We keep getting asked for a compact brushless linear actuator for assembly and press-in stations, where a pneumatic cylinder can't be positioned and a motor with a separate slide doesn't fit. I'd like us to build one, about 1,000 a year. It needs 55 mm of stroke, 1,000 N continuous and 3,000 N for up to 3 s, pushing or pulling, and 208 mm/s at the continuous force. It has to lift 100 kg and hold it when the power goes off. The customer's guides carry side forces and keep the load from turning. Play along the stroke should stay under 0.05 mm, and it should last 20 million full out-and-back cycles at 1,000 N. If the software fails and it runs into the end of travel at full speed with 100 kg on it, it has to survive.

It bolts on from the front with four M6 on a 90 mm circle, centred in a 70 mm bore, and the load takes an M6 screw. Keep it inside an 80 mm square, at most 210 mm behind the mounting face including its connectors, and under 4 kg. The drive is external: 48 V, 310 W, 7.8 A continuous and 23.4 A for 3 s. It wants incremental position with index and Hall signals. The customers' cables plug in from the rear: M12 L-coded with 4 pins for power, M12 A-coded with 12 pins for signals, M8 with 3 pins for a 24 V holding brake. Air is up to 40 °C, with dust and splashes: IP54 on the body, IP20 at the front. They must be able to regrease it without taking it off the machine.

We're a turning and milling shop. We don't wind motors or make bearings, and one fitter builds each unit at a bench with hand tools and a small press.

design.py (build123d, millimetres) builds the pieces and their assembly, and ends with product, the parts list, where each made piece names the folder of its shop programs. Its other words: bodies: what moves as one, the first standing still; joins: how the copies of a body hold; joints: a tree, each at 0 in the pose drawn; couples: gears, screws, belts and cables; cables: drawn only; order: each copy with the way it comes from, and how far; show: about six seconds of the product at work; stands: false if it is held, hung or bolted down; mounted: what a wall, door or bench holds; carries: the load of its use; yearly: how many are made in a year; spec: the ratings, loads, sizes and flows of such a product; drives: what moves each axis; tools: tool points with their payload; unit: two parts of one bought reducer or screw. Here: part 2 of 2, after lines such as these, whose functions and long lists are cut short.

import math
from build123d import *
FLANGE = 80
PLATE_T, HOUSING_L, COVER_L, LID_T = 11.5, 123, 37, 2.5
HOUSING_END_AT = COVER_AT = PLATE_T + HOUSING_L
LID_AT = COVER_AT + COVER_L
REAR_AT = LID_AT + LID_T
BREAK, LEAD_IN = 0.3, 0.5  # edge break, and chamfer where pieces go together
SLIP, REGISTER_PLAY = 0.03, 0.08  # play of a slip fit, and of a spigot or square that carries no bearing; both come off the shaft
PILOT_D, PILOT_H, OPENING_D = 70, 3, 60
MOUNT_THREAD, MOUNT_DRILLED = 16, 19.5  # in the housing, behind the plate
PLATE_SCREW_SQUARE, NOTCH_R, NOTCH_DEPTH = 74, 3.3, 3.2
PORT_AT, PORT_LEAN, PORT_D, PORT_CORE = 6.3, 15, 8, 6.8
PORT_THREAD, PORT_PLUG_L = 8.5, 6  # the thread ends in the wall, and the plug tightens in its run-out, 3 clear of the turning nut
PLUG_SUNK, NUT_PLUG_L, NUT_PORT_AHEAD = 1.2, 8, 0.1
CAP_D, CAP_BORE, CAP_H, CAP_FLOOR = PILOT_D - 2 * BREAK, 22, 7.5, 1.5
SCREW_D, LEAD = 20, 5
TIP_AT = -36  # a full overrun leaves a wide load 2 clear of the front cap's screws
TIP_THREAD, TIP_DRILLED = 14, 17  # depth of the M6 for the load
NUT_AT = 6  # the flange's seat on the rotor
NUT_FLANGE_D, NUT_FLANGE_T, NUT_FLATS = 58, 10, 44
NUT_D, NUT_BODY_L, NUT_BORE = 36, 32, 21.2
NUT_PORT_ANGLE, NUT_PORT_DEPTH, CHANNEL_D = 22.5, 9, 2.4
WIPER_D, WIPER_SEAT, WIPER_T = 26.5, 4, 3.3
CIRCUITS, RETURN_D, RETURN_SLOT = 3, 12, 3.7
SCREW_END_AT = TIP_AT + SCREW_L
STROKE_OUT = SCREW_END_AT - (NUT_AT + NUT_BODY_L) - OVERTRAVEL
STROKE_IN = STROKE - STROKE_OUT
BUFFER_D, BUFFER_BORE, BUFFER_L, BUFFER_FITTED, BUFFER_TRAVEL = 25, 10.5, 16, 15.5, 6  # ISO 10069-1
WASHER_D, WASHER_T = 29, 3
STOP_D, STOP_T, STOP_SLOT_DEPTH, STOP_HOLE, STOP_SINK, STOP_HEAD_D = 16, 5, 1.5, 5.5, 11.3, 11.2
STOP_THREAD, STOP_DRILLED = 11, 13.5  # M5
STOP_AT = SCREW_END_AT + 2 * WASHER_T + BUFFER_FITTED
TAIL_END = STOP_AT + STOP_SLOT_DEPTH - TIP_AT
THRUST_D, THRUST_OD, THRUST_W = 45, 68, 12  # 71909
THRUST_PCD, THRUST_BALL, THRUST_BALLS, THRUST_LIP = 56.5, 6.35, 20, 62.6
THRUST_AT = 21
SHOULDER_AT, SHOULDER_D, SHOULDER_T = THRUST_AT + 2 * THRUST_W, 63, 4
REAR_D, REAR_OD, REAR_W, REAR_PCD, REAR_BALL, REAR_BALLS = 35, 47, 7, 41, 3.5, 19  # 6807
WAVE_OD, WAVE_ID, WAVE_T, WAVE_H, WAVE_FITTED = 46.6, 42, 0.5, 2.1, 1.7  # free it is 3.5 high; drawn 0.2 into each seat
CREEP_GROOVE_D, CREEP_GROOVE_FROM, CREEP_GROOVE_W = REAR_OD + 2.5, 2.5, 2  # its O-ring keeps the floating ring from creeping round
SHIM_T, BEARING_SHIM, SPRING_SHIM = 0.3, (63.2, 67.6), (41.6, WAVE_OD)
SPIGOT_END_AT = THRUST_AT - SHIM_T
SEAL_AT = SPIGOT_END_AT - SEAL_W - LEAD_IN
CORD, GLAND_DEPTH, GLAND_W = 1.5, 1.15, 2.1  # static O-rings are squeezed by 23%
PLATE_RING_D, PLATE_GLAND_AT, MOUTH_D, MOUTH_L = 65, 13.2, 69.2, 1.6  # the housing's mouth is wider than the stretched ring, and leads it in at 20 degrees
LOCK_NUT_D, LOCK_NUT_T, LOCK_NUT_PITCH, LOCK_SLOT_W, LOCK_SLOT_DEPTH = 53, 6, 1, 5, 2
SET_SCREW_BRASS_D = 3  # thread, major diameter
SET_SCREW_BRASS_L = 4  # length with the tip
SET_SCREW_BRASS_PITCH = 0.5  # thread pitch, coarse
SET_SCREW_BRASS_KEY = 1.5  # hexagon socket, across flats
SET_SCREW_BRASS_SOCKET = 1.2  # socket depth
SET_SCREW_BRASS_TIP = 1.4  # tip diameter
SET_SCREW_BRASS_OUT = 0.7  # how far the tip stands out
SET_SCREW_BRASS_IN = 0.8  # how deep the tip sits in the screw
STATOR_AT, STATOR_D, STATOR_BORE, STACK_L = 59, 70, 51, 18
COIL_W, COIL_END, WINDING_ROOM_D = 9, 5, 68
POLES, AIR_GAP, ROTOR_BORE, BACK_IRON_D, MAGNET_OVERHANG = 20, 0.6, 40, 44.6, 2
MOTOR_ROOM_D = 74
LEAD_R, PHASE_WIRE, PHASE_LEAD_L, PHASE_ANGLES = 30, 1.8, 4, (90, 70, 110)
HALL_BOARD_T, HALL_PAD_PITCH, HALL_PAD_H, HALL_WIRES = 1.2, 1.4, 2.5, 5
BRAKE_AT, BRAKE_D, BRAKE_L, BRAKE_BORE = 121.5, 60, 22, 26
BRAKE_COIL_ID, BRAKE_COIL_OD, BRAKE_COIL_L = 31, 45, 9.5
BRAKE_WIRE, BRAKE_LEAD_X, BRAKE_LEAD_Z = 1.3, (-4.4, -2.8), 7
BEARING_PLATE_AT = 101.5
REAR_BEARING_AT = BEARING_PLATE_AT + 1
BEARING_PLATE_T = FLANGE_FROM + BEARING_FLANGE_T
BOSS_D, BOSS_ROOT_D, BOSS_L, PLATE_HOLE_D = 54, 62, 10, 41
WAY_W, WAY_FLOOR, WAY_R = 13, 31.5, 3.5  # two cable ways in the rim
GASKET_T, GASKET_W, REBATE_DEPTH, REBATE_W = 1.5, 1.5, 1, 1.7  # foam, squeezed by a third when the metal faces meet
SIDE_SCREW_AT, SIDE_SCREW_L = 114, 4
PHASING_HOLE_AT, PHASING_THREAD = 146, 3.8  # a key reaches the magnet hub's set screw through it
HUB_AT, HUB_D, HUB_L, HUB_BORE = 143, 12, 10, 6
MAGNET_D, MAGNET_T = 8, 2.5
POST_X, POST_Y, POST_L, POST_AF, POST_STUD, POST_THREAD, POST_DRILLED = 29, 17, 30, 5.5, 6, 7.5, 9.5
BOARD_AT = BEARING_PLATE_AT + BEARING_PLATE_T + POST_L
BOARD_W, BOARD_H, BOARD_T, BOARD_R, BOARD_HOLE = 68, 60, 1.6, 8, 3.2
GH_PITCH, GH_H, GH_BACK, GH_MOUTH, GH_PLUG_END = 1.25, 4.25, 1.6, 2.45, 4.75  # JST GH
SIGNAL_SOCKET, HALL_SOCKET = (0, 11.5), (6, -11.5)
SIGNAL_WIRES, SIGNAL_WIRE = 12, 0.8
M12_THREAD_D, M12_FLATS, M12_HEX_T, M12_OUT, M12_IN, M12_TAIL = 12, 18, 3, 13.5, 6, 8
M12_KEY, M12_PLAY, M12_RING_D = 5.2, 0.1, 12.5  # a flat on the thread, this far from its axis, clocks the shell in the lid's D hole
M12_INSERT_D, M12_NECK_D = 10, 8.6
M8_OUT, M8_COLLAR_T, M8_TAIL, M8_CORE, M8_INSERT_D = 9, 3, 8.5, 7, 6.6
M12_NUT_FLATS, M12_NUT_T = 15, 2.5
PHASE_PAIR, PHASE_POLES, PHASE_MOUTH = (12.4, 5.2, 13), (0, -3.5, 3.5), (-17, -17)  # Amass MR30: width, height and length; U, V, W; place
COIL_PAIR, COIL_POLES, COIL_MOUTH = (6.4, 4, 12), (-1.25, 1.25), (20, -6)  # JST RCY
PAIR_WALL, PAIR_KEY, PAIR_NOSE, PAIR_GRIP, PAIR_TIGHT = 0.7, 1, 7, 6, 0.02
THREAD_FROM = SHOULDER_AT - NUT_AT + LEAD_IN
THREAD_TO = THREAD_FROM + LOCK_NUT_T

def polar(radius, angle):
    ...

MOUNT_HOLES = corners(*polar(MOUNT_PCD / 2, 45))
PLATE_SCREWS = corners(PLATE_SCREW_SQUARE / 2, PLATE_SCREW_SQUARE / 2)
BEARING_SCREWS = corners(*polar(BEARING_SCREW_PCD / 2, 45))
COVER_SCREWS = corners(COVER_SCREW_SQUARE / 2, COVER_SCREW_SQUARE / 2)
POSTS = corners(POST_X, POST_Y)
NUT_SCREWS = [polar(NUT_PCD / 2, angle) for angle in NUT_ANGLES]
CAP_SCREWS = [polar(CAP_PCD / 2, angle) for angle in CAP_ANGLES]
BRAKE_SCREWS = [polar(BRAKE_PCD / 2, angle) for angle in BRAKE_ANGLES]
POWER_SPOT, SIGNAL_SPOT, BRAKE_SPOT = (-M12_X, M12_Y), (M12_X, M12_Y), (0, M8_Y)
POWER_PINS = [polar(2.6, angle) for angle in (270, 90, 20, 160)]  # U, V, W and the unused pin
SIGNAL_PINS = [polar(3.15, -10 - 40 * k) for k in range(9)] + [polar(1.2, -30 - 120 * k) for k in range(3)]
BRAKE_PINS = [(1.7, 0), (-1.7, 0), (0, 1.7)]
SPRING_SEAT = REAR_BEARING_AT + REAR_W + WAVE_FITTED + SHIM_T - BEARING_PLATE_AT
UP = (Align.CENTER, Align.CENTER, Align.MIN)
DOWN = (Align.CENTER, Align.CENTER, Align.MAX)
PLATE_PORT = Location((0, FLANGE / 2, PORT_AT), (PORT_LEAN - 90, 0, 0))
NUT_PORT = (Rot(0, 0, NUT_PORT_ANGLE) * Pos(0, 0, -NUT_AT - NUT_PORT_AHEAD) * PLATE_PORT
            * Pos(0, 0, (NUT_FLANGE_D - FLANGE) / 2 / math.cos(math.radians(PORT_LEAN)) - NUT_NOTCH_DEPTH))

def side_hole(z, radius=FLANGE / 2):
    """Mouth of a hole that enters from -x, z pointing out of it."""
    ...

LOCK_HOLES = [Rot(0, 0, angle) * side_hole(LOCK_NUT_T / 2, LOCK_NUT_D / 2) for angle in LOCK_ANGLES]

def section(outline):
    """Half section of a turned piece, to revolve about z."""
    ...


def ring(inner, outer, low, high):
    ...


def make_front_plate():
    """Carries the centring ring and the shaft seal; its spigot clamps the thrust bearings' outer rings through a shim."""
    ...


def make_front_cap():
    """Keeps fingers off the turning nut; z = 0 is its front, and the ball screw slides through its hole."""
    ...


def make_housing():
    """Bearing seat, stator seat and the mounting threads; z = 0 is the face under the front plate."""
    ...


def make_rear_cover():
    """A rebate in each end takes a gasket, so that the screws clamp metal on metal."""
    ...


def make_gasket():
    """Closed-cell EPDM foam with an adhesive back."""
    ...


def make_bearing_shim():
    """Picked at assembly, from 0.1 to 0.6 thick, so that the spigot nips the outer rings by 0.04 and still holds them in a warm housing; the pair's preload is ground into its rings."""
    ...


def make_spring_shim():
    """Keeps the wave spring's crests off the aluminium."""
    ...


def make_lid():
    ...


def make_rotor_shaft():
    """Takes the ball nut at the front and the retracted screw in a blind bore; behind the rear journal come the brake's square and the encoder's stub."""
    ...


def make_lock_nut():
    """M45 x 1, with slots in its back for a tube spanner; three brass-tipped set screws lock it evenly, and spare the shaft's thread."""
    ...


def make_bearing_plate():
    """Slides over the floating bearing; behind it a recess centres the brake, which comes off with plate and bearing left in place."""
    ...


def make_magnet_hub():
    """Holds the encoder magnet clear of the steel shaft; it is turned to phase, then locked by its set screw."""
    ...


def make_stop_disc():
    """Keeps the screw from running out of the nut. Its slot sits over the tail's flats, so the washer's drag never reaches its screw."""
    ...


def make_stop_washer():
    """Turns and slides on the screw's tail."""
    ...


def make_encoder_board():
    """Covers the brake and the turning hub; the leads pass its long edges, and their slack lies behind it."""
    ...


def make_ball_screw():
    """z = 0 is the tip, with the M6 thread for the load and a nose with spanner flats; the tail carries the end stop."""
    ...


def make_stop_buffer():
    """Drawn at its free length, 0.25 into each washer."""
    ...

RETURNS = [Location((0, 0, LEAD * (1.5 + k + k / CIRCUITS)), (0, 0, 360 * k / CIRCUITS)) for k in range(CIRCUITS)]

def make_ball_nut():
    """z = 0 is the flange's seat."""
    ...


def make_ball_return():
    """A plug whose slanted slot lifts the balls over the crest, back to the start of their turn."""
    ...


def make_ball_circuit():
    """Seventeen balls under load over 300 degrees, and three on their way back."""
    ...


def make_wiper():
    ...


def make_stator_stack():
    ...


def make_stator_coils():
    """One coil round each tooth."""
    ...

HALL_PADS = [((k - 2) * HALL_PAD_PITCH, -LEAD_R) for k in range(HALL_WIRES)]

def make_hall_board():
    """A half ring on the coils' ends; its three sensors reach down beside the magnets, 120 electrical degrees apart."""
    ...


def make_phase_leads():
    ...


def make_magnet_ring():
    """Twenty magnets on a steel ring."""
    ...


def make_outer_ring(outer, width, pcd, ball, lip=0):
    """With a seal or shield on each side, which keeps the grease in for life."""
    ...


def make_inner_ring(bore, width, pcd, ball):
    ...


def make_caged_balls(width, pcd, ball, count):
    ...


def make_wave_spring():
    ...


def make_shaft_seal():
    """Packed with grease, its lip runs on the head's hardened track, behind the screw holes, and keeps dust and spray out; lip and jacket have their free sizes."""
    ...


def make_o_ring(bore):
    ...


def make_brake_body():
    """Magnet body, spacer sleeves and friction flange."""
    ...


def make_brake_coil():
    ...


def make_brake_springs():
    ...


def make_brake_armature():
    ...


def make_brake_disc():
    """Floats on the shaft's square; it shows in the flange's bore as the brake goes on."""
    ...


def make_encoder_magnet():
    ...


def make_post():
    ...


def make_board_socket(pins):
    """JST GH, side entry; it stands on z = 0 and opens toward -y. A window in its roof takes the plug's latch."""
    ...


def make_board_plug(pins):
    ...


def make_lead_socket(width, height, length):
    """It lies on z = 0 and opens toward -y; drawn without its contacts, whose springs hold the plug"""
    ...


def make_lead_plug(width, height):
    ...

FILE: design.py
def make_m12_shell():
    """IEC 61076-2 M12 x 1 panel plug; z = 0 is the panel's outer face, and the O-ring lies in a groove under the flange."""
    d = M12_THREAD_D
    with BuildPart() as shell:
        with BuildSketch():
            RegularPolygon(M12_FLATS / 2, 6, major_radius=False)
            Circle(M12_FLATS / 2 + 0.8, mode=Mode.INTERSECT)
        extrude(amount=M12_HEX_T)
        revolve(ring(d, d + 2 * GLAND_W, 0, GLAND_DEPTH), Axis.Z, mode=Mode.SUBTRACT)
        revolve(section([(0, -M12_IN), (d - 1, -M12_IN), (d, LEAD_IN - M12_IN), (d, M12_OUT - LEAD_IN), (d - 1, M12_OUT), (0, M12_OUT)]), Axis.Z)
        with Locations((0, M12_KEY + d / 2)):
            Box(d, d, M12_IN, align=DOWN, mode=Mode.SUBTRACT)
        with Locations((0, 0, M12_OUT)):
            CounterBoreHole(M12_NECK_D / 2, M12_INSERT_D / 2, M12_OUT - M12_HEX_T + 1)
    return shell.part


def make_connector_insert(d, neck, low, floor, pins, pin_d, out):
    """The insulator, with the coding rib."""
    with BuildPart() as insert:
        revolve(section([(0, floor - 1), (d, floor - 1), (d, out - 1), (d - 1.4, out - 1), (d - 1.4, floor), (0, floor)]), Axis.Z)
        with Locations((0, 0, low)):
            Cylinder(neck / 2, floor - low, align=UP)
        with Locations((0, 0.7 - d / 2, floor)):
            Box(1, 1, out - floor - 1.5, align=UP)
        with Locations(*pins):
            Hole(pin_d / 2)
    return insert.part


def make_connector_pins(pins, pin_d, tail, out):
    with BuildPart() as contacts:
        with Locations(*[(x, y, -tail) for x, y in pins]):
            Cylinder(pin_d / 2, tail + out - 2.5, align=UP)
    return contacts.part


def make_m12_nut():
    with BuildPart() as nut:
        with BuildSketch():
            RegularPolygon(M12_NUT_FLATS / 2, 6, major_radius=False)
            Circle(M12_THREAD_D / 2, mode=Mode.SUBTRACT)
        extrude(amount=M12_NUT_T)
    return nut.part


def make_m8_shell():
    """IEC 61076-2 M8 x 1 panel plug, screwed through the lid from inside."""
    with BuildPart() as shell:
        with BuildSketch(Plane.XY.offset(-LID_T)):
            RegularPolygon(5, 6, major_radius=False)
        extrude(amount=-M8_COLLAR_T)
        revolve(section([(0, -LID_T), (8, -LID_T), (8, M8_OUT - BREAK), (8 - 2 * BREAK, M8_OUT), (0, M8_OUT)]), Axis.Z)
        Hole(M8_INSERT_D / 2)
    return shell.part


# ---------------------------------------------------------------- screws; z = 0 is the face that bears, the shank points to -z
def shank(d, length, top=0):
    return [(0, -length), (0.77 * d, -length), (d, 0.12 * d - length), (d, top)]


def hexagon(flats, z):
    with BuildSketch(Plane.XY.offset(z)) as socket:
        RegularPolygon(flats / 2, 6, major_radius=False)
    return socket.sketch


def cross(span, z):
    with BuildSketch(Plane.XY.offset(z)) as recess:
        Rectangle(span, 0.7)
        Rectangle(0.7, span)
    return recess.sketch


def make_cap_screw(length):
    """ISO 4762 M3."""
    with BuildPart() as screw:
        revolve(section(shank(3, length) + [(5.5, 0), (5.5, 2.7), (5, 3), (0, 3)]), Axis.Z)
        extrude(hexagon(2.5, 3), -1.65, mode=Mode.SUBTRACT)
    return screw.part


def make_front_cap_screw():
    """ISO 4762 M2.5 x 12."""
    with BuildPart() as screw:
        revolve(section(shank(2.5, 12) + [(4.5, 0), (4.5, 2.2), (4, 2.5), (0, 2.5)]), Axis.Z)
        extrude(hexagon(2, 2.5), -1.1, mode=Mode.SUBTRACT)
    return screw.part


def make_nut_screw():
    """DIN 6912 M6 x 16: low head, with a pilot hole under the socket."""
    with BuildPart() as screw:
        revolve(section(shank(6, 16) + [(10, 0), (10, 3.6), (9.2, 4), (6, 4), (5, 3.5), (3, 3.5), (3, -1), (0, -1)]), Axis.Z)
        extrude(hexagon(5, 4), -3.3, mode=Mode.SUBTRACT)
    return screw.part


def make_set_screw(d, length):
    """ISO 4026; z = 0 is its top."""
    with BuildPart() as screw:
        revolve(section(shank(d, length) + [(0, 0)]), Axis.Z)
        extrude(hexagon(d / 2, 0), -0.39 * length, mode=Mode.SUBTRACT)
    return screw.part


def make_set_screw_brass_screw():
    up = (Align.CENTER, Align.CENTER, Align.MIN)
    with BuildPart() as screw:
        with Locations((0, 0, SET_SCREW_BRASS_OUT)):
            Cylinder(SET_SCREW_BRASS_D / 2, SET_SCREW_BRASS_L - SET_SCREW_BRASS_OUT, align=up)
        chamfer(screw.edges().filter_by(GeomType.CIRCLE), 0.6 * SET_SCREW_BRASS_PITCH)
        with Locations((0, 0, SET_SCREW_BRASS_OUT)):
            Cylinder(SET_SCREW_BRASS_TIP / 2, SET_SCREW_BRASS_IN, align=up, mode=Mode.SUBTRACT)
        with BuildSketch(Plane.XY.offset(SET_SCREW_BRASS_L)):
            RegularPolygon(SET_SCREW_BRASS_KEY / 2, 6, major_radius=False)
        extrude(amount=-SET_SCREW_BRASS_SOCKET, mode=Mode.SUBTRACT)
    return screw.part


def make_set_screw_brass_tip():
    with BuildPart() as tip:
        Cylinder(SET_SCREW_BRASS_TIP / 2, SET_SCREW_BRASS_OUT + SET_SCREW_BRASS_IN, align=(Align.CENTER, Align.CENTER, Align.MIN))
        chamfer(tip.edges().sort_by(Axis.Z)[0], 0.08 * SET_SCREW_BRASS_TIP)
    return tip.part


def make_stop_screw():
    """ISO 10642 M5 x 12; z = 0 is its top."""
    with BuildPart() as screw:
        revolve(section(shank(5, 12, (5 - STOP_HEAD_D) / 2) + [(STOP_HEAD_D, 0), (0, 0)]), Axis.Z)
        extrude(hexagon(3, 0), -2.2, mode=Mode.SUBTRACT)
    return screw.part


def make_cover_screw():
    """DIN 965 M3 x 45; z = 0 is its top."""
    with BuildPart() as screw:
        revolve(section(shank(3, 45, -1.5) + [(5.6, -0.2), (5.6, 0), (0, 0)]), Axis.Z)
        extrude(cross(3, 0), -1.1, mode=Mode.SUBTRACT)
    return screw.part


def make_board_screw():
    """ISO 7045 M3 x 6."""
    with BuildPart() as screw:
        revolve(section(shank(3, 6) + [(5.6, 0), (5.6, 1), (4.9, 1.9), (3.2, 2.4), (0, 2.4)]), Axis.Z)
        extrude(cross(3, 2.4), -1.5, mode=Mode.SUBTRACT)
    return screw.part


# ---------------------------------------------------------------- assembly
AXIS = Plane((0, 0, FLANGE / 2), x_dir=(0, -1, 0), z_dir=(1, 0, 0)).location
FORWARD = Rot(180, 0, 0)
PHASE_PLACE = Pos(*PHASE_MOUTH, LID_AT) * Rot(0, 180, 0)
COIL_PLACE = Pos(*COIL_MOUTH, LID_AT) * Rot(0, 0, 90) * Rot(0, 180, 0)


def at(station, spot=(0, 0)):
    return AXIS * Pos(*spot, station)


if __name__ == "__main__":
    thrust_outer = make_outer_ring(THRUST_OD, THRUST_W, THRUST_PCD, THRUST_BALL, THRUST_LIP)
    thrust_inner = make_inner_ring(THRUST_D, THRUST_W, THRUST_PCD, THRUST_BALL)
    thrust_balls = make_caged_balls(THRUST_W, THRUST_PCD, THRUST_BALL, THRUST_BALLS)
    thrust_places = [at(THRUST_AT + THRUST_W) * FORWARD, at(THRUST_AT + THRUST_W)]  # back to back
    ball_return, ball_circuit, wiper, gasket = make_ball_return(), make_ball_circuit(), make_wiper(), make_gasket()
    plate_screw, bearing_screw, brake_screw = make_cap_screw(16), make_cap_screw(10), make_cap_screw(30)
    nut_screw, cover_screw, board_screw, post = make_nut_screw(), make_cover_screw(), make_board_screw(), make_post()
    front_cap_screw = make_front_cap_screw()
    small_set_screw, m12_shell, m12_nut, m12_o_ring = make_set_screw(3, 3), make_m12_shell(), make_m12_nut(), make_o_ring(M12_RING_D)
    lock_screw, lock_tip, stop_washer = make_set_screw_brass_screw(), make_set_screw_brass_tip(), make_stop_washer()
    lock_places = [at(SHOULDER_AT) * mouth * Pos(0, 0, -SET_SCREW_BRASS_L) for mouth in LOCK_HOLES]
    signal_socket, hall_socket = at(BOARD_AT + BOARD_T, SIGNAL_SOCKET) * Rot(0, 0, 180), at(BOARD_AT + BOARD_T, HALL_SOCKET)
    assembly = Compound(children=[
        at(PLATE_T) * make_housing(),  # Housing-1
        at(0) * make_front_plate(),  # Front plate-1
        *[at(NOTCH_DEPTH, spot) * FORWARD * plate_screw for spot in PLATE_SCREWS],  # Plate screw
        at(0) * PLATE_PORT * Pos(0, 0, -PLUG_SUNK) * make_set_screw(PORT_D, PORT_PLUG_L),  # Housing grease plug-1
        at(PLATE_GLAND_AT + GLAND_W / 2) * make_o_ring(PLATE_RING_D),  # Plate O-ring-1
        at(SEAL_AT) * make_shaft_seal(),  # Shaft seal-1
        at(SPIGOT_END_AT) * make_bearing_shim(),  # Bearing shim-1
        *[place * thrust_outer for place in thrust_places],  # Thrust bearing outer ring
        *[place * thrust_inner for place in thrust_places],  # Thrust bearing inner ring
        *[place * thrust_balls for place in thrust_places],  # Thrust bearing balls
        at(NUT_AT) * make_rotor_shaft(),  # Rotor shaft-1
        at(SHOULDER_AT) * make_lock_nut(),  # Lock nut-1
        *[place * lock_screw for place in lock_places],  # Lock nut screw
        *[place * lock_tip for place in lock_places],  # Lock nut screw tip
        at(STATOR_AT) * make_stator_stack(),  # Stator stack-1
        at(STATOR_AT) * make_stator_coils(),  # Stator coils-1
        at(STATOR_AT) * make_hall_board(),  # Hall board-1
        at(STATOR_AT) * make_phase_leads(),  # Phase leads-1
        at(STATOR_AT - MAGNET_OVERHANG) * make_magnet_ring(),  # Magnet ring-1
        at(TIP_AT) * make_ball_screw(),  # Ball screw-1
        *[at(z) * stop_washer for z in (SCREW_END_AT, STOP_AT - WASHER_T)],  # Stop washer
        at((SCREW_END_AT + STOP_AT - BUFFER_L) / 2) * make_stop_buffer(),  # Stop buffer-1
        at(STOP_AT) * make_stop_disc(),  # Stop disc-1
        at(STOP_AT + STOP_T - (STOP_SINK - STOP_HEAD_D) / 2) * make_stop_screw(),  # Stop screw-1
        at(NUT_AT) * make_ball_nut(),  # Ball nut-1
        *[at(NUT_AT) * place * ball_circuit for place in RETURNS],  # Ball circuit
        *[at(NUT_AT) * place * ball_return for place in RETURNS],  # Ball return
        *[at(NUT_AT + z) * wiper for z in (WIPER_SEAT - WIPER_T - NUT_FLANGE_T, NUT_BODY_L - WIPER_SEAT)],  # Wiper
        at(NUT_AT) * NUT_PORT * make_set_screw(6, NUT_PLUG_L),  # Nut grease plug-1
        *[at(NUT_AT - NUT_FLANGE_T, spot) * FORWARD * nut_screw for spot in NUT_SCREWS],  # Nut screw
        at(-PILOT_H - CAP_H) * make_front_cap(),  # Front cap-1
        *[at(-PILOT_H - CAP_H, spot) * FORWARD * front_cap_screw for spot in CAP_SCREWS],  # Front cap screw
        at(BRAKE_AT) * make_brake_body(),  # Brake body-1
        at(BRAKE_AT) * make_brake_coil(),  # Brake coil-1
        at(BRAKE_AT) * make_brake_springs(),  # Brake springs-1
        at(BRAKE_AT) * make_brake_armature(),  # Brake armature-1
        at(BRAKE_AT) * make_brake_disc(),  # Brake disc-1
        *[at(BRAKE_AT + BRAKE_L, spot) * brake_screw for spot in BRAKE_SCREWS],  # Brake screw
        at(BEARING_PLATE_AT) * make_bearing_plate(),  # Bearing plate-1
        *[at(BEARING_PLATE_AT + BEARING_PLATE_T, spot) * bearing_screw for spot in BEARING_SCREWS],  # Bearing plate screw
        at(REAR_BEARING_AT) * make_outer_ring(REAR_OD, REAR_W, REAR_PCD, REAR_BALL),  # Rear bearing outer ring-1
        at(REAR_BEARING_AT) * make_inner_ring(REAR_D, REAR_W, REAR_PCD, REAR_BALL),  # Rear bearing inner ring-1
        at(REAR_BEARING_AT) * make_caged_balls(REAR_W, REAR_PCD, REAR_BALL, REAR_BALLS),  # Rear bearing balls-1
        at(REAR_BEARING_AT + REAR_W - (WAVE_H - WAVE_FITTED) / 2) * make_wave_spring(),  # Wave spring-1
        at(BEARING_PLATE_AT + SPRING_SEAT - SHIM_T) * make_spring_shim(),  # Spring shim-1
        at(BEARING_PLATE_AT + CREEP_GROOVE_FROM + CREEP_GROOVE_W / 2) * make_o_ring(REAR_OD - LEAD_IN),  # Bearing O-ring-1
        at(HUB_AT) * make_magnet_hub(),  # Magnet hub-1
        at(HUB_AT + HUB_L - MAGNET_T) * make_encoder_magnet(),  # Encoder magnet-1
        at(0) * side_hole(PHASING_HOLE_AT, (HUB_D - SLIP) / 2) * small_set_screw,  # Hub screw-1
        *[at(BOARD_AT - POST_L, spot) * post for spot in POSTS],  # Post
        at(BOARD_AT) * make_encoder_board(),  # Encoder board-1
        *[at(BOARD_AT + BOARD_T, spot) * board_screw for spot in POSTS],  # Board screw
        signal_socket * make_board_socket(SIGNAL_WIRES),  # Signal socket-1
        signal_socket * make_board_plug(SIGNAL_WIRES),  # Signal plug-1
        hall_socket * make_board_socket(HALL_WIRES),  # Hall socket-1
        hall_socket * make_board_plug(HALL_WIRES),  # Hall plug-1
        *[at(z) * gasket for z in (COVER_AT + REBATE_DEPTH - GASKET_T, LID_AT - REBATE_DEPTH)],  # Gasket
        at(COVER_AT) * make_rear_cover(),  # Rear cover-1
        at(0) * side_hole(SIDE_SCREW_AT) * make_set_screw(3, SIDE_SCREW_L),  # Side set screw-1
        at(0) * side_hole(PHASING_HOLE_AT) * small_set_screw,  # Side plug-1
        at(LID_AT) * make_lid(),  # Lid-1
        *[at(REAR_AT, spot) * cover_screw for spot in COVER_SCREWS],  # Cover screw
        at(REAR_AT, POWER_SPOT) * m12_shell,  # Power connector-1
        at(REAR_AT, POWER_SPOT) * make_connector_insert(M12_INSERT_D, M12_NECK_D, -M12_IN, M12_HEX_T, POWER_PINS, 1.5, M12_OUT),  # Power insert-1
        at(REAR_AT, POWER_SPOT) * make_connector_pins(POWER_PINS, 1.5, M12_TAIL, M12_OUT),  # Power pins-1
        at(REAR_AT, SIGNAL_SPOT) * m12_shell,  # Encoder connector-1
        at(REAR_AT, SIGNAL_SPOT) * make_connector_insert(M12_INSERT_D, M12_NECK_D, -M12_IN, M12_HEX_T, SIGNAL_PINS, 0.6, M12_OUT),  # Encoder insert-1
        at(REAR_AT, SIGNAL_SPOT) * make_connector_pins(SIGNAL_PINS, 0.6, M12_TAIL, M12_OUT),  # Encoder pins-1
        *[at(REAR_AT + GLAND_DEPTH / 2, spot) * m12_o_ring for spot in (POWER_SPOT, SIGNAL_SPOT)],  # Connector O-ring
        *[at(LID_AT - M12_NUT_T, spot) * m12_nut for spot in (POWER_SPOT, SIGNAL_SPOT)],  # Connector nut
        at(REAR_AT, BRAKE_SPOT) * make_m8_shell(),  # Brake connector-1
        at(REAR_AT, BRAKE_SPOT) * make_connector_insert(M8_INSERT_D, M8_INSERT_D, -LID_T - M8_COLLAR_T, 1.5, BRAKE_PINS, 1, M8_OUT),  # Brake insert-1
        at(REAR_AT, BRAKE_SPOT) * make_connector_pins(BRAKE_PINS, 1, M8_TAIL, M8_OUT),  # Brake pins-1
        AXIS * PHASE_PLACE * make_lead_socket(*PHASE_PAIR),  # Phase socket-1
        AXIS * PHASE_PLACE * make_lead_plug(*PHASE_PAIR[:2]),  # Phase plug-1
        AXIS * COIL_PLACE * make_lead_socket(*COIL_PAIR),  # Brake coil socket-1
        AXIS * COIL_PLACE * make_lead_plug(*COIL_PAIR[:2]),  # Brake coil plug-1
    ])


# ---------------------------------------------------------------- product
def world(x, y, z):
    """A point of the actuator in the product's frame."""
    return [z, -x, FLANGE / 2 - y]


def heading(x, y, z):
    return [z, -x, -y]


def wire(d, finish, *way):
    """A lead through (point, direction) pairs, all on the fixed body."""
    return {"d": d, "finish": finish, "through": [["frame", world(*point), heading(*direction)] for point, direction in way]}


def thread(d, pitch, start, end, male=False):
    return {"male": male, "d": d, "pitch": pitch, "from": list(start), "to": list(end)}


def bores(d, pitch, spots, start, end):
    return [thread(d, pitch, (x, y, start), (x, y, end)) for x, y in spots]


def bought(name, material, finish, grams, **more):
    return {"bought": name, "material": material, "finish": finish, "grams": grams, **more}


def copies(name, count):
    return [f"{name}-{k + 1}" for k in range(count)]


def put(names, way, travel):
    return {"put": names, "from": way, "travel": travel}


def out_of(mouth):
    return heading(*Plane(mouth).z_dir)


BACK, AHEAD = (0, 0, 1), (0, 0, -1)
PLUS_X, MINUS_X, PLUS_Y, MINUS_Y = (1, 0, 0), (-1, 0, 0), (0, 1, 0), (0, -1, 0)
WIRE_Z = BOARD_AT + BOARD_T + 1.5  # height of the wires in the board's plugs
WAY_Y, WAY_FROM = (WAY_FLOOR + MOTOR_ROOM_D / 2) / 2, BEARING_PLATE_AT + BOSS_L - 3
# Behind the board each lead runs round by the cover's wall: slack that lets the lid stand aside while its plugs are pulled
LOOP_Z, LOOP_X, LOOP_CORNER, LOOP_PITCH, BEND = BOARD_AT + 5, 33.5, 19, 2.4, 7
PHASE_Z, COIL_Z = LID_AT - PHASE_PAIR[1] / 2, LID_AT - COIL_PAIR[1] / 2


def pin(spot, place, tail):
    return spot[0] + place[0], spot[1] + place[1], REAR_AT - tail


def phase_wire(k, colour):
    """From the winding to the phase plug."""
    lane = sorted(PHASE_POLES).index(PHASE_POLES[k])
    x, z = LOOP_PITCH * (1 - lane), LOOP_Z + LOOP_PITCH * (2 - lane)
    end_x, end_y = PHASE_MOUTH[0] + PHASE_POLES[k], PHASE_MOUTH[1] - PAIR_GRIP
    turn = (end_x + LOOP_X) / 2
    return wire(PHASE_WIRE, colour, ((*polar(LEAD_R, PHASE_ANGLES[k]), STATOR_AT + STACK_L + COIL_END + PHASE_LEAD_L), BACK),
                ((x, WAY_Y, WAY_FROM), BACK), ((x, WAY_Y, z - BEND), BACK), ((x - BEND, WAY_Y, z), MINUS_X), ((-LOOP_CORNER, WAY_Y, z), MINUS_X),
                ((-LOOP_X, LOOP_CORNER, z), MINUS_Y), ((-LOOP_X, 0, z), MINUS_Y), ((-LOOP_X, end_y, z + 2), MINUS_Y),
                ((end_x - turn, end_y - turn, (z + 2 + PHASE_Z) / 2), PLUS_X), ((end_x, end_y, PHASE_Z), PLUS_Y))


def power_tail(k, colour):
    """From the M12 connector's pin to the phase socket."""
    start, x = pin(POWER_SPOT, POWER_PINS[k], M12_TAIL), PHASE_MOUTH[0] + PHASE_POLES[k]
    fan, r = polar(1, math.copysign(20, x - start[0]) - 90), BEND - 1
    return wire(PHASE_WIRE, colour, (start, AHEAD), ((start[0] + r * fan[0], start[1] + r * fan[1], start[2] - r), (*fan, 0)),
                ((x, PHASE_MOUTH[1] + PHASE_PAIR[2], PHASE_Z), MINUS_Y))


def hall_wire(k, colour):
    x, plug_x = 1 + k, HALL_SOCKET[0] + (k - 2) * GH_PITCH
    return wire(SIGNAL_WIRE, colour, ((*HALL_PADS[k], STATOR_AT + STACK_L + COIL_END + HALL_PAD_H), BACK), ((x, -WAY_Y, WAY_FROM), BACK),
                ((x, -WAY_Y, WIRE_Z - 4), BACK), ((x, 4 - WAY_Y, WIRE_Z), PLUS_Y), ((plug_x, HALL_SOCKET[1] - GH_PLUG_END, WIRE_Z), PLUS_Y))


def brake_wire(k, colour):
    """From the brake's coil to its plug."""
    x, z, y, loop = BRAKE_LEAD_X[k], BRAKE_AT + BRAKE_LEAD_Z, -BRAKE_D / 2 - 5, LOOP_Z + LOOP_PITCH * (2 - k)
    end_x, end_y = COIL_MOUTH[0] + PAIR_GRIP, COIL_MOUTH[1] + COIL_POLES[k]
    return wire(BRAKE_WIRE, colour, ((x, -math.sqrt((BRAKE_COIL_OD / 2) ** 2 - x * x), z), MINUS_Y), ((x, -BRAKE_D / 2, z), MINUS_Y),
                ((x, y, z + 5), BACK), ((x, y, loop - BEND), BACK), ((x + BEND, y, loop), PLUS_X), ((LOOP_CORNER, y, loop), PLUS_X),
                ((LOOP_X, -LOOP_CORNER, loop + 2), PLUS_Y), ((end_x, end_y, COIL_Z), MINUS_X))


def brake_tail(k, colour):
    """From the M8 connector's pin to the coil's socket."""
    start = pin(BRAKE_SPOT, BRAKE_PINS[k], M8_TAIL)
    return wire(BRAKE_WIRE, colour, (start, AHEAD), ((start[0], start[1] + 4.5, start[2] - 4.5), PLUS_Y),
                ((COIL_MOUTH[0] - COIL_PAIR[2], COIL_MOUTH[1] + COIL_POLES[k], COIL_Z), PLUS_X))


def signal_wire(k, colour):
    """From the board's plug to the M12 connector; the wires lie over each other where they fan out to the pins."""
    x, y = SIGNAL_SOCKET[0] + (5.5 - k) * GH_PITCH, SIGNAL_SOCKET[1] + GH_PLUG_END
    end = pin(SIGNAL_SPOT, SIGNAL_PINS[k], M12_TAIL)
    lane, z = LOOP_X - 2 + k // 3 * SIGNAL_WIRE, LOOP_Z + k % 3 * SIGNAL_WIRE
    turn = (lane - end[0]) / 2
    return wire(SIGNAL_WIRE, colour, ((x, y, WIRE_Z), PLUS_Y), ((LOOP_CORNER, lane, z), PLUS_X), ((lane, LOOP_CORNER, z), MINUS_Y),
                ((lane, 12, z), MINUS_Y), ((lane - turn, 12 - turn, z), MINUS_X), ((end[0], end[1] - 4, z), PLUS_Y), (end, BACK))


BALL_SCREW = "rolled ball screw and flanged nut 20 x 5, 138 long, ends and grease port machined to drawing, 8.6 kN, play 0.04"
MOTOR = "frameless brushless motor 70 x 18, 20 poles, 48 V, 1.25 N m at 8.2 A, 3.5 N m peak, Hall sensors"
THRUST = "sealed angular contact ball bearing 71909 AC-2RZ, 45 x 68 x 12, 25 degrees, 12.4 kN, of a pair matched back to back (DB) with 280 N preload"
REAR_BEARING = "deep groove ball bearing 6807-2Z/C3, 35 x 47 x 7, 4.4 kN"
BRAKE = "spring-applied brake 2.4 N m, 24 V 11.6 W, square drive 16, disc centred, 60 x 22, flange"
LOCK_SCREW = "set screw with brass tip M3 x 4, socket 1.5"
POWER = "circular connector M12 L, 4 pins, male, panel, front mount in a D hole, 63 V, 16 A continuous"
SIGNAL = "circular connector M12 A, 12 pins, male, panel, front mount in a D hole, 30 V, 1.5 A"
BRAKE_PLUG = "circular connector M8 A, 3 pins, male, screwed into the panel from the rear, 60 V, 3 A"
M12_THREADS = [thread(M12_THREAD_D, 1, (0, 0, 0), (0, 0, -M12_IN), True)]  # the M12 x 1 outside is for the machine's cables
FRONT, REAR, FAR_SIDE = [-1, 0, 0], [1, 0, 0], heading(-1, 0, 0)
ON_AXIS = world(0, 0, 0)
STATOR = ["Stator stack-1", "Stator coils-1", "Hall board-1", "Phase leads-1"]
BRAKE_UNIT = ["Brake body-1", "Brake coil-1", "Brake springs-1", "Brake armature-1", "Brake disc-1"]
NUT_UNIT = ["Ball nut-1", *copies("Ball circuit", CIRCUITS), *copies("Ball return", CIRCUITS), *copies("Wiper", 2)]

LOCKED = {"Rotor shaft-1": copies("Nut screw", 6), "Ball screw-1": ["Stop screw-1"], "Lock nut-1": copies("Lock nut screw", 3), "Magnet hub-1": ["Hub screw-1"],
          "Ball nut-1": ["Nut grease plug-1"], "Front plate-1": ["Housing grease plug-1"], "Bearing plate-1": copies("Brake screw", 3),
          "Housing-1": ["Side set screw-1"], "Rear cover-1": ["Side plug-1"], "Lid-1": ["Brake connector-1"]}
PHASE_COLOURS, BRAKE_COLOURS = ("brown", "white", "blue"), ("red", "black")
WIRE_COLOURS = ("brown", "blue", "white", "green", "pink", "yellow", "black", "grey", "red", "purple", "orange", "blue")
RATED_N, PEAK_N = 1000, 3000

product = {
    "name": "Brushless ball-screw linear actuator, 80 mm flange, 55 mm stroke, with brake",
    "yearly": 1000,
    "pieces": {
        "Housing": {"folder": "housing", "material": "aluminium 6063-T6", "finish": "#2e2f31 anodised aluminium",
                    "threads": bores(6, 1, MOUNT_HOLES, 0, MOUNT_THREAD)},
        "Front plate": {"folder": "front_plate", "material": "aluminium 6061-T6", "finish": "aluminium"},
        "Front cap": {"folder": "front_cap", "material": "aluminium 6061-T6", "finish": "aluminium"},
        "Rear cover": {"folder": "rear_cover", "material": "aluminium 6063-T6", "finish": "#2e2f31 anodised aluminium"},
        "Lid": {"folder": "lid", "material": "aluminium 5052-H32", "finish": "#2e2f31 anodised aluminium"},
        "Gasket": {"folder": "gasket", "material": "foam", "finish": "black rubber"},
        "Bearing shim": {"folder": "bearing_shim", "material": "stainless steel 304", "finish": "bright steel"},
        "Spring shim": {"folder": "spring_shim", "material": "stainless steel 304", "finish": "bright steel"},
        "Bearing plate": {"folder": "bearing_plate", "material": "aluminium 6061-T6", "finish": "aluminium"},
        "Rotor shaft": {"folder": "rotor_shaft", "material": "alloy steel 42CrMo4", "finish": "blackened steel",
                        "threads": [thread(THRUST_D, LOCK_NUT_PITCH, (0, 0, THREAD_TO), (0, 0, THREAD_FROM), True)]},
        "Lock nut": {"folder": "lock_nut", "material": "steel C45", "finish": "blackened steel",
                     "threads": [thread(THRUST_D, LOCK_NUT_PITCH, (0, 0, 0), (0, 0, LOCK_NUT_T))]},
        "Magnet hub": {"folder": "magnet_hub", "material": "aluminium 6061-T6", "finish": "aluminium"},
        "Stop disc": {"folder": "stop_disc", "material": "alloy steel 42CrMo4", "finish": "blackened steel"},
        "Stop washer": {"folder": "stop_washer", "material": "phosphor bronze", "finish": "bronze"},
        "Encoder board": {"folder": "encoder_board", "material": "FR4", "finish": "green"},
        "Ball screw": bought(BALL_SCREW, "bearing steel", "polished steel", 249,
                             threads=[thread(6, 1, (0, 0, 0), (0, 0, TIP_THREAD)), thread(5, 0.8, (0, 0, TAIL_END), (0, 0, TAIL_END - STOP_THREAD))]),
        "Ball nut": bought(BALL_SCREW, "bearing steel", "#96938b steel", 245,
                           threads=[thread(6, 1, NUT_PORT.position, (NUT_PORT * Pos(0, 0, -NUT_PORT_DEPTH)).position)]),
        "Ball circuit": bought(BALL_SCREW, "bearing steel", "polished steel", 2.6),
        "Ball return": bought(BALL_SCREW, "acetal (POM)", "white plastic", 1),
        "Wiper": bought(BALL_SCREW, "acetal (POM)", "#b4c2c9 plastic", 1.1),
        "Stop buffer": bought("elastomer spring ISO 10069-1, heat-resistant polyurethane 90 Shore A, to 120 C, 25 x 10.5 x 16, 3.5 kN at 30%",
                              "polyurethane rubber", "#c8a020 rubber", 8),
        "Stator stack": bought(MOTOR, "laminated silicon steel", "steel", 160),
        "Stator coils": bought(MOTOR, "enamelled copper", "copper", 110),
        "Hall board": bought(MOTOR, "glass-epoxy board", "green", 2),
        "Phase leads": bought(MOTOR, "copper wire in ptfe", "white plastic", 0.2),
        "Magnet ring": bought(MOTOR, "steel ring with neodymium magnets", "nickel", 112),
        "Thrust bearing outer ring": bought(THRUST, "bearing steel", "ground steel", 60),
        "Thrust bearing inner ring": bought(THRUST, "bearing steel", "ground steel", 46),
        "Thrust bearing balls": bought(THRUST, "steel balls in a phenolic cage", "bright steel", 24),
        "Rear bearing outer ring": bought(REAR_BEARING, "bearing steel", "ground steel", 14),
        "Rear bearing inner ring": bought(REAR_BEARING, "bearing steel", "ground steel", 10.5),
        "Rear bearing balls": bought(REAR_BEARING, "steel balls in a steel cage", "bright steel", 4.5),
        "Wave spring": bought("narrow wave spring washer for a 47 bore, 46.6 x 42 x 0.5, 60 N", "spring steel", "bright steel", 1.3, flexible=True),
        "Shaft seal": bought("slim rotary shaft seal 55 x 63 x 5, springless, fkm", "rubber FKM", "black rubber", 5),
        "Plate O-ring": {"bought": "ORING 65x1.5"},
        "Bearing O-ring": {"bought": "ORING 46.5x1.5"},
        "Connector O-ring": {"bought": "ORING 12.5x1.5"},
        "Brake body": bought(BRAKE, "mild steel S235", "zinc steel", 190),
        "Brake coil": bought(BRAKE, "enamelled copper", "copper", 42),
        "Brake springs": bought(BRAKE, "spring steel", "bright steel", 1.2),
        "Brake armature": bought(BRAKE, "mild steel S235", "grey steel", 50),
        "Brake disc": bought(BRAKE, "steel disc with linings", "black linings", 22),
        "Encoder magnet": bought("diametric neodymium magnet 8 x 2.5, N45SH", "neodymium", "nickel", 0.9),
        "Post": bought("male-female hexagon standoff M3 x 30 + 6, 5.5 across flats, brass", "brass", "brass", 6.7,
                       threads=[thread(3, 0.5, (0, 0, -0.75), (0, 0, -POST_STUD), True), thread(3, 0.5, (0, 0, POST_L), (0, 0, POST_L - POST_STUD))]),
        "Signal socket": bought("board socket JST GH SM12B-GHS-TB, 12 pins, 50 V, 1 A", "PA6", "white plastic", 0.4),
        "Signal plug": bought("cable plug JST GHR-12V-S, 12 contacts", "PA6", "white plastic", 0.3),
        "Hall socket": bought("board socket JST GH SM05B-GHS-TB, 5 pins, 50 V, 1 A", "PA6", "white plastic", 0.2),
        "Hall plug": bought("cable plug JST GHR-05V-S, 5 contacts", "PA6", "white plastic", 0.1),
        "Phase socket": bought("keyed cable socket Amass MR30-M, 3 poles, 15 A, 30 A peak", "PA6", "yellow plastic", 1.1),
        "Phase plug": bought("keyed cable plug Amass MR30-FB, 3 poles, 15 A, 30 A peak", "PA6", "yellow plastic", 1.2),
        "Brake coil socket": bought("keyed cable socket JST RCY SYR-02T, 2 poles, 250 V, 3 A", "PA6", "red plastic", 0.3),
        "Brake coil plug": bought("keyed cable plug JST RCY SYP-02T, 2 poles, 250 V, 3 A", "PA6", "red plastic", 0.3),
        "Power connector": bought(POWER, "brass, nickel plated", "nickel", 11, threads=M12_THREADS),
        "Power insert": bought(POWER, "pa66", "black plastic", 1.2),
        "Power pins": bought(POWER, "brass, gold plated", "gold", 1.3),
        "Encoder connector": bought(SIGNAL, "brass, nickel plated", "nickel", 11, threads=M12_THREADS),
        "Encoder insert": bought(SIGNAL, "pa66", "black plastic", 1.2),
        "Encoder pins": bought(SIGNAL, "brass, gold plated", "gold", 0.6),
        "Connector nut": bought("hex lock nut M12x1, 15 across flats, 2.5 high", "brass", "nickel", 1.8,
                                threads=[thread(M12_THREAD_D, 1, (0, 0, 0), (0, 0, M12_NUT_T))]),
        "Brake connector": bought(BRAKE_PLUG, "brass, nickel plated", "nickel", 3, threads=[thread(8, 1, (0, 0, -LID_T), (0, 0, M8_OUT), True)]),
        "Brake insert": bought(BRAKE_PLUG, "pa66", "black plastic", 0.4),
        "Brake pins": bought(BRAKE_PLUG, "brass, gold plated", "gold", 0.3),
        # Tightened to 8 N m, each M6 puts about 120 MPa on the 1 mm of steel outside it
        "Nut screw": bought("low head socket screw DIN 6912 M6x16, class 10.9", "steel", "zinc steel", 5.2, threads=[thread(6, 1, (0, 0, 0), (0, 0, -16), True)]),
        "Front cap screw": bought("socket cap screw ISO 4762 M2.5x12", "steel", "zinc steel", 0.75, threads=[thread(2.5, 0.45, (0, 0, 0), (0, 0, -12), True)]),
        "Cover screw": bought("countersunk cross recess screw DIN 965 M3x45", "steel", "blackened steel", 2.3, threads=[thread(3, 0.5, (0, 0, -1.5), (0, 0, -45), True)]),
        "Plate screw": {"bought": "ISO4762 M3x16", "finish": "zinc steel"},
        "Bearing plate screw": {"bought": "ISO4762 M3x10"},
        "Brake screw": {"bought": "ISO4762 M3x30"},
        "Board screw": {"bought": "ISO7045 M3x6"},
        "Stop screw": {"bought": "ISO10642 M5x12"},
        "Housing grease plug": {"bought": "ISO4026 M8x6", "finish": "zinc steel"},
        "Nut grease plug": {"bought": "ISO4026 M6x8"},
        "Lock nut screw": bought(LOCK_SCREW, "steel, 45H", "blackened steel", 0.12,
                                 threads=[thread(3, 0.5, (0, 0, SET_SCREW_BRASS_OUT), (0, 0, SET_SCREW_BRASS_L), True)]),
        "Lock nut screw tip": bought(LOCK_SCREW, "brass", "brass", 0.02),
        "Hub screw": {"bought": "ISO4026 M3x3"},
        "Side set screw": {"bought": "ISO4026 M3x4", "finish": "blackened steel"},
        "Side plug": {"bought": "ISO4026 M3x3", "finish": "blackened steel"},
    },
    "bodies": {
        "frame": ["Housing-1"],
        "rotor": ["Rotor shaft-1", "Lock nut-1", *copies("Lock nut screw", 3), *copies("Lock nut screw tip", 3), "Magnet ring-1",
                  *copies("Thrust bearing inner ring", 2), *copies("Thrust bearing balls", 2), "Rear bearing inner ring-1", "Rear bearing balls-1",
                  *NUT_UNIT, "Nut grease plug-1", *copies("Nut screw", 6), "Brake disc-1", "Magnet hub-1", "Encoder magnet-1", "Hub screw-1"],
        "screw": ["Ball screw-1", *copies("Stop washer", 2), "Stop buffer-1", "Stop disc-1", "Stop screw-1"],
    },
    "joins": [
        ["Stator stack-1", "Housing-1", "glue"], ["Magnet ring-1", "Rotor shaft-1", "glue"], ["Encoder magnet-1", "Magnet hub-1", "glue"],
        *[[gasket, "Rear cover-1", "glue"] for gasket in copies("Gasket", 2)],
        ["Shaft seal-1", "Front plate-1", "press"], ["Rear bearing inner ring-1", "Rotor shaft-1", "press"],
        ["Signal socket-1", "Encoder board-1", "solder"], ["Hall socket-1", "Encoder board-1", "solder"],
        ["Signal plug-1", "Signal socket-1", "snap"], ["Hall plug-1", "Hall socket-1", "snap"],
        *[[f"{name} socket-1", "Lid-1", "glue"] for name in ("Phase", "Brake coil")],
        *[[f"{name} plug-1", f"{name} socket-1", "press"] for name in ("Phase", "Brake coil")],
        # Threadlocker, of the grade that a hand tool undoes; it also seals the plugs and the M8 connector
        *[[screw, piece, "glue"] for piece, screws in LOCKED.items() for screw in screws],
        # Wipers, inserts and pins come fixed in their units, and are drawn without their barbs and interference
        *[[wiper, "Ball nut-1", "press"] for wiper in copies("Wiper", 2)],
        *[[f"{name} insert-1", f"{name} {part}-1", "press"] for name in ("Power", "Encoder", "Brake") for part in ("connector", "pins")],
    ],
    "joints": [
        {"name": "stroke", "type": "slide", "on": "frame", "moves": "screw", "at": ON_AXIS, "axis": FRONT, "range": [-STROKE_IN, STROKE_OUT]},
        {"name": "rotor", "type": "hinge", "on": "frame", "moves": "rotor", "at": ON_AXIS, "axis": REAR},
    ],
    "couples": [{"follows": "rotor", "drive": "stroke", "ratio": 360 / LEAD, "between": ["Ball nut-1", "Ball screw-1"], "unit": True}],
    # At 90% efficiency the rated force takes 0.88 of the motor's 1.25 N m, the peak force 2.65 of its 3.5 N m.
    "drives": [{"joint": "stroke", "by": ["Stator stack-1", "Magnet ring-1"], "rated": RATED_N, "peak": PEAK_N, "speed": 208, "brake": True}],
    # The machine's guide carries the load's side forces, so only its pull along the axis comes to the tip
    "tools": [{"on": "Ball screw-1", "at": world(0, 0, TIP_AT), "payload_kg": 100}],
    "carries": [{"on": ["Ball screw-1"], "newtons": PEAK_N, "way": REAR}],
    "stands": False,
    "mounted": ["Front plate-1", "Housing-1"],
    # Rails, all from the external controller, whose stop circuit removes the drive's and the brake's power:
    #   48 V, 7.8 A rated and 23.4 A peak: M12 L pins 1, 2, 3 -> phase socket and plug -> three phase leads -> coils U, V, W
    #     The drive's I2t limit guards the winding: 23.4 A for 3 s at most, and 7.8 A rms. Such a peak warms a 16 A contact, and the leads, by about 10 K
    #   24 V, 0.48 A: M8 pins 1 and 3 -> coil socket and plug -> two leads -> brake coil, which holds when it is off
    #   5 V, 50 mA, or 150 with the lines terminated: M12 A pins 1 and 12 -> signal harness -> encoder board -> five leads -> Hall sensors
    #   A, B and index as RS-422 pairs on pins 2 to 7, the Halls on 8 to 10 and preset on 11 run in the same harness
    #   Shields: connector shells -> bare seats in the lid -> cover screws -> housing
    "cables": [
        *[lead(k, f"{colour} plastic") for lead in (phase_wire, power_tail) for k, colour in enumerate(PHASE_COLOURS)],
        *[lead(k, f"{colour} plastic") for lead in (brake_wire, brake_tail) for k, colour in enumerate(BRAKE_COLOURS)],
        *[hall_wire(k, f"{colour} plastic") for k, colour in enumerate(("red", "yellow", "green", "blue", "black"))],
        *[signal_wire(k, f"{colour} plastic") for k, colour in enumerate(WIRE_COLOURS)],
    ],
    "order": [
        {"put": ["Housing-1"]},
        put(STATOR, REAR, 100),
        {"group": "rotor", "steps": [
            {"put": ["Rotor shaft-1"]},
            *[put([f"Thrust bearing {part}-{k}" for part in ("outer ring", "inner ring", "balls")], REAR, 135) for k in (1, 2)],
            put(["Lock nut-1"], REAR, 120),
            *[put([f"Lock nut screw-{k}", f"Lock nut screw tip-{k}"], out_of(mouth), 10) for k, mouth in enumerate(LOCK_HOLES, 1)],
            put(["Magnet ring-1"], REAR, 110),
            put(["Rear bearing outer ring-1", "Rear bearing inner ring-1", "Rear bearing balls-1"], REAR, 50)]},  # pressed on by its inner ring
        put(["@rotor"], FRONT, 145),
        put(["Bearing shim-1"], FRONT, 20),
        {"group": "front", "steps": [{"put": ["Front plate-1"]}, put(["Shaft seal-1"], REAR, 10), put(["Plate O-ring-1"], REAR, 12)]},
        put(["@front"], FRONT, 20),
        put(copies("Plate screw", 4), FRONT, 25),
        {"group": "bearing plate", "steps": [
            {"put": ["Bearing plate-1"]},
            put(["Spring shim-1"], FRONT, 15),
            put(["Wave spring-1"], FRONT, 15),
            put(["Bearing O-ring-1"], FRONT, 10)]},
        put(["@bearing plate"], REAR, 50),  # a slip fit, with the stator's leads laid in its open cable ways
        put(copies("Bearing plate screw", 4), REAR, 25),
        put(["Side set screw-1"], FAR_SIDE, 10),
        put(BRAKE_UNIT, REAR, 30),  # by hand: the rotor is turned until the square enters the disc
        put(copies("Brake screw", 3), REAR, 35),
        {"group": "hub", "steps": [{"put": ["Magnet hub-1"]}, put(["Encoder magnet-1"], REAR, 10)]},
        put(["@hub"], REAR, 15),
        put(["Hub screw-1"], FAR_SIDE, 40),
        put(copies("Post", 4), REAR, 35),
        {"group": "board", "steps": [{"put": ["Encoder board-1"]}, put(["Signal socket-1", "Hall socket-1"], REAR, 10)]},
        put(["@board"], REAR, 15),
        put(copies("Board screw", 4), REAR, 15),
        put(["Hall plug-1"], heading(*MINUS_Y), 8),
        {"group": "cover", "steps": [{"put": ["Rear cover-1"]}, put(["Gasket-1"], FRONT, 10), put(["Gasket-2"], REAR, 10)]},
        put(["@cover"], REAR, 35),
        {"group": "power connector", "steps": [{"put": ["Power connector-1", "Power insert-1", "Power pins-1"]}, put(["Connector O-ring-1"], FRONT, 12)]},
        {"group": "encoder connector", "steps": [{"put": ["Encoder connector-1", "Encoder insert-1", "Encoder pins-1"]}, put(["Connector O-ring-2"], FRONT, 12)]},
        {"group": "lid", "steps": [
            {"put": ["Lid-1"]},
            put(["@power connector"], REAR, 15),
            put(["@encoder connector"], REAR, 15),
            put(copies("Connector nut", 2), FRONT, 12),
            put(["Brake connector-1", "Brake insert-1", "Brake pins-1"], FRONT, 20),
            put(["Phase socket-1", "Brake coil socket-1"], FRONT, 10),
            # The wired lid now stands beside the open cover, inner face up, and takes the plugs of motor and brake
            put(["Phase plug-1"], heading(*MINUS_Y), 10),
            put(["Brake coil plug-1"], heading(*PLUS_X), 10)]},
        put(["Signal plug-1"], heading(*PLUS_Y), 8),  # on the lid's harness
        put(["@lid"], REAR, 20),
        put(copies("Cover screw", 4), REAR, 50),
        put(["Side plug-1"], FAR_SIDE, 10),
        {"group": "ball screw", "steps": [
            {"put": ["Ball screw-1", *NUT_UNIT]},
            put(["Nut grease plug-1"], out_of(NUT_PORT), 15),
            *[put([name], REAR, 30) for name in ("Stop washer-1", "Stop buffer-1", "Stop washer-2", "Stop disc-1")],
            put(["Stop screw-1"], REAR, 15)]},
        put(["@ball screw"], FRONT, 115),
        put(copies("Nut screw", 6), FRONT, 45),
        put(["Front cap-1"], FRONT, 45),
        put(copies("Front cap screw", 3), FRONT, 20),
        put(["Housing grease plug-1"], out_of(PLATE_PORT), 15),
    ],
    "show": [{"move": {"stroke": STROKE_OUT}, "seconds": 1.8}, {"move": {"stroke": -STROKE_IN}, "seconds": 2.4}, {"move": {"stroke": 0}, "seconds": 1.2}],
    "spec": {
        "grams": 3050,
        "size": [None, FLANGE, FLANGE],
        "volts": 48, "watts": 310,
        "mates": [["Housing-1", "M6"], ["Housing-1", "PCD 90"], ["Ball screw-1", "M6"]],
        "loads": [{"on": "Ball screw-1", "newtons": PEAK_N, "way": way, "at": world(0, 0, TIP_AT)} for way in (REAR, FRONT)],
    },
}
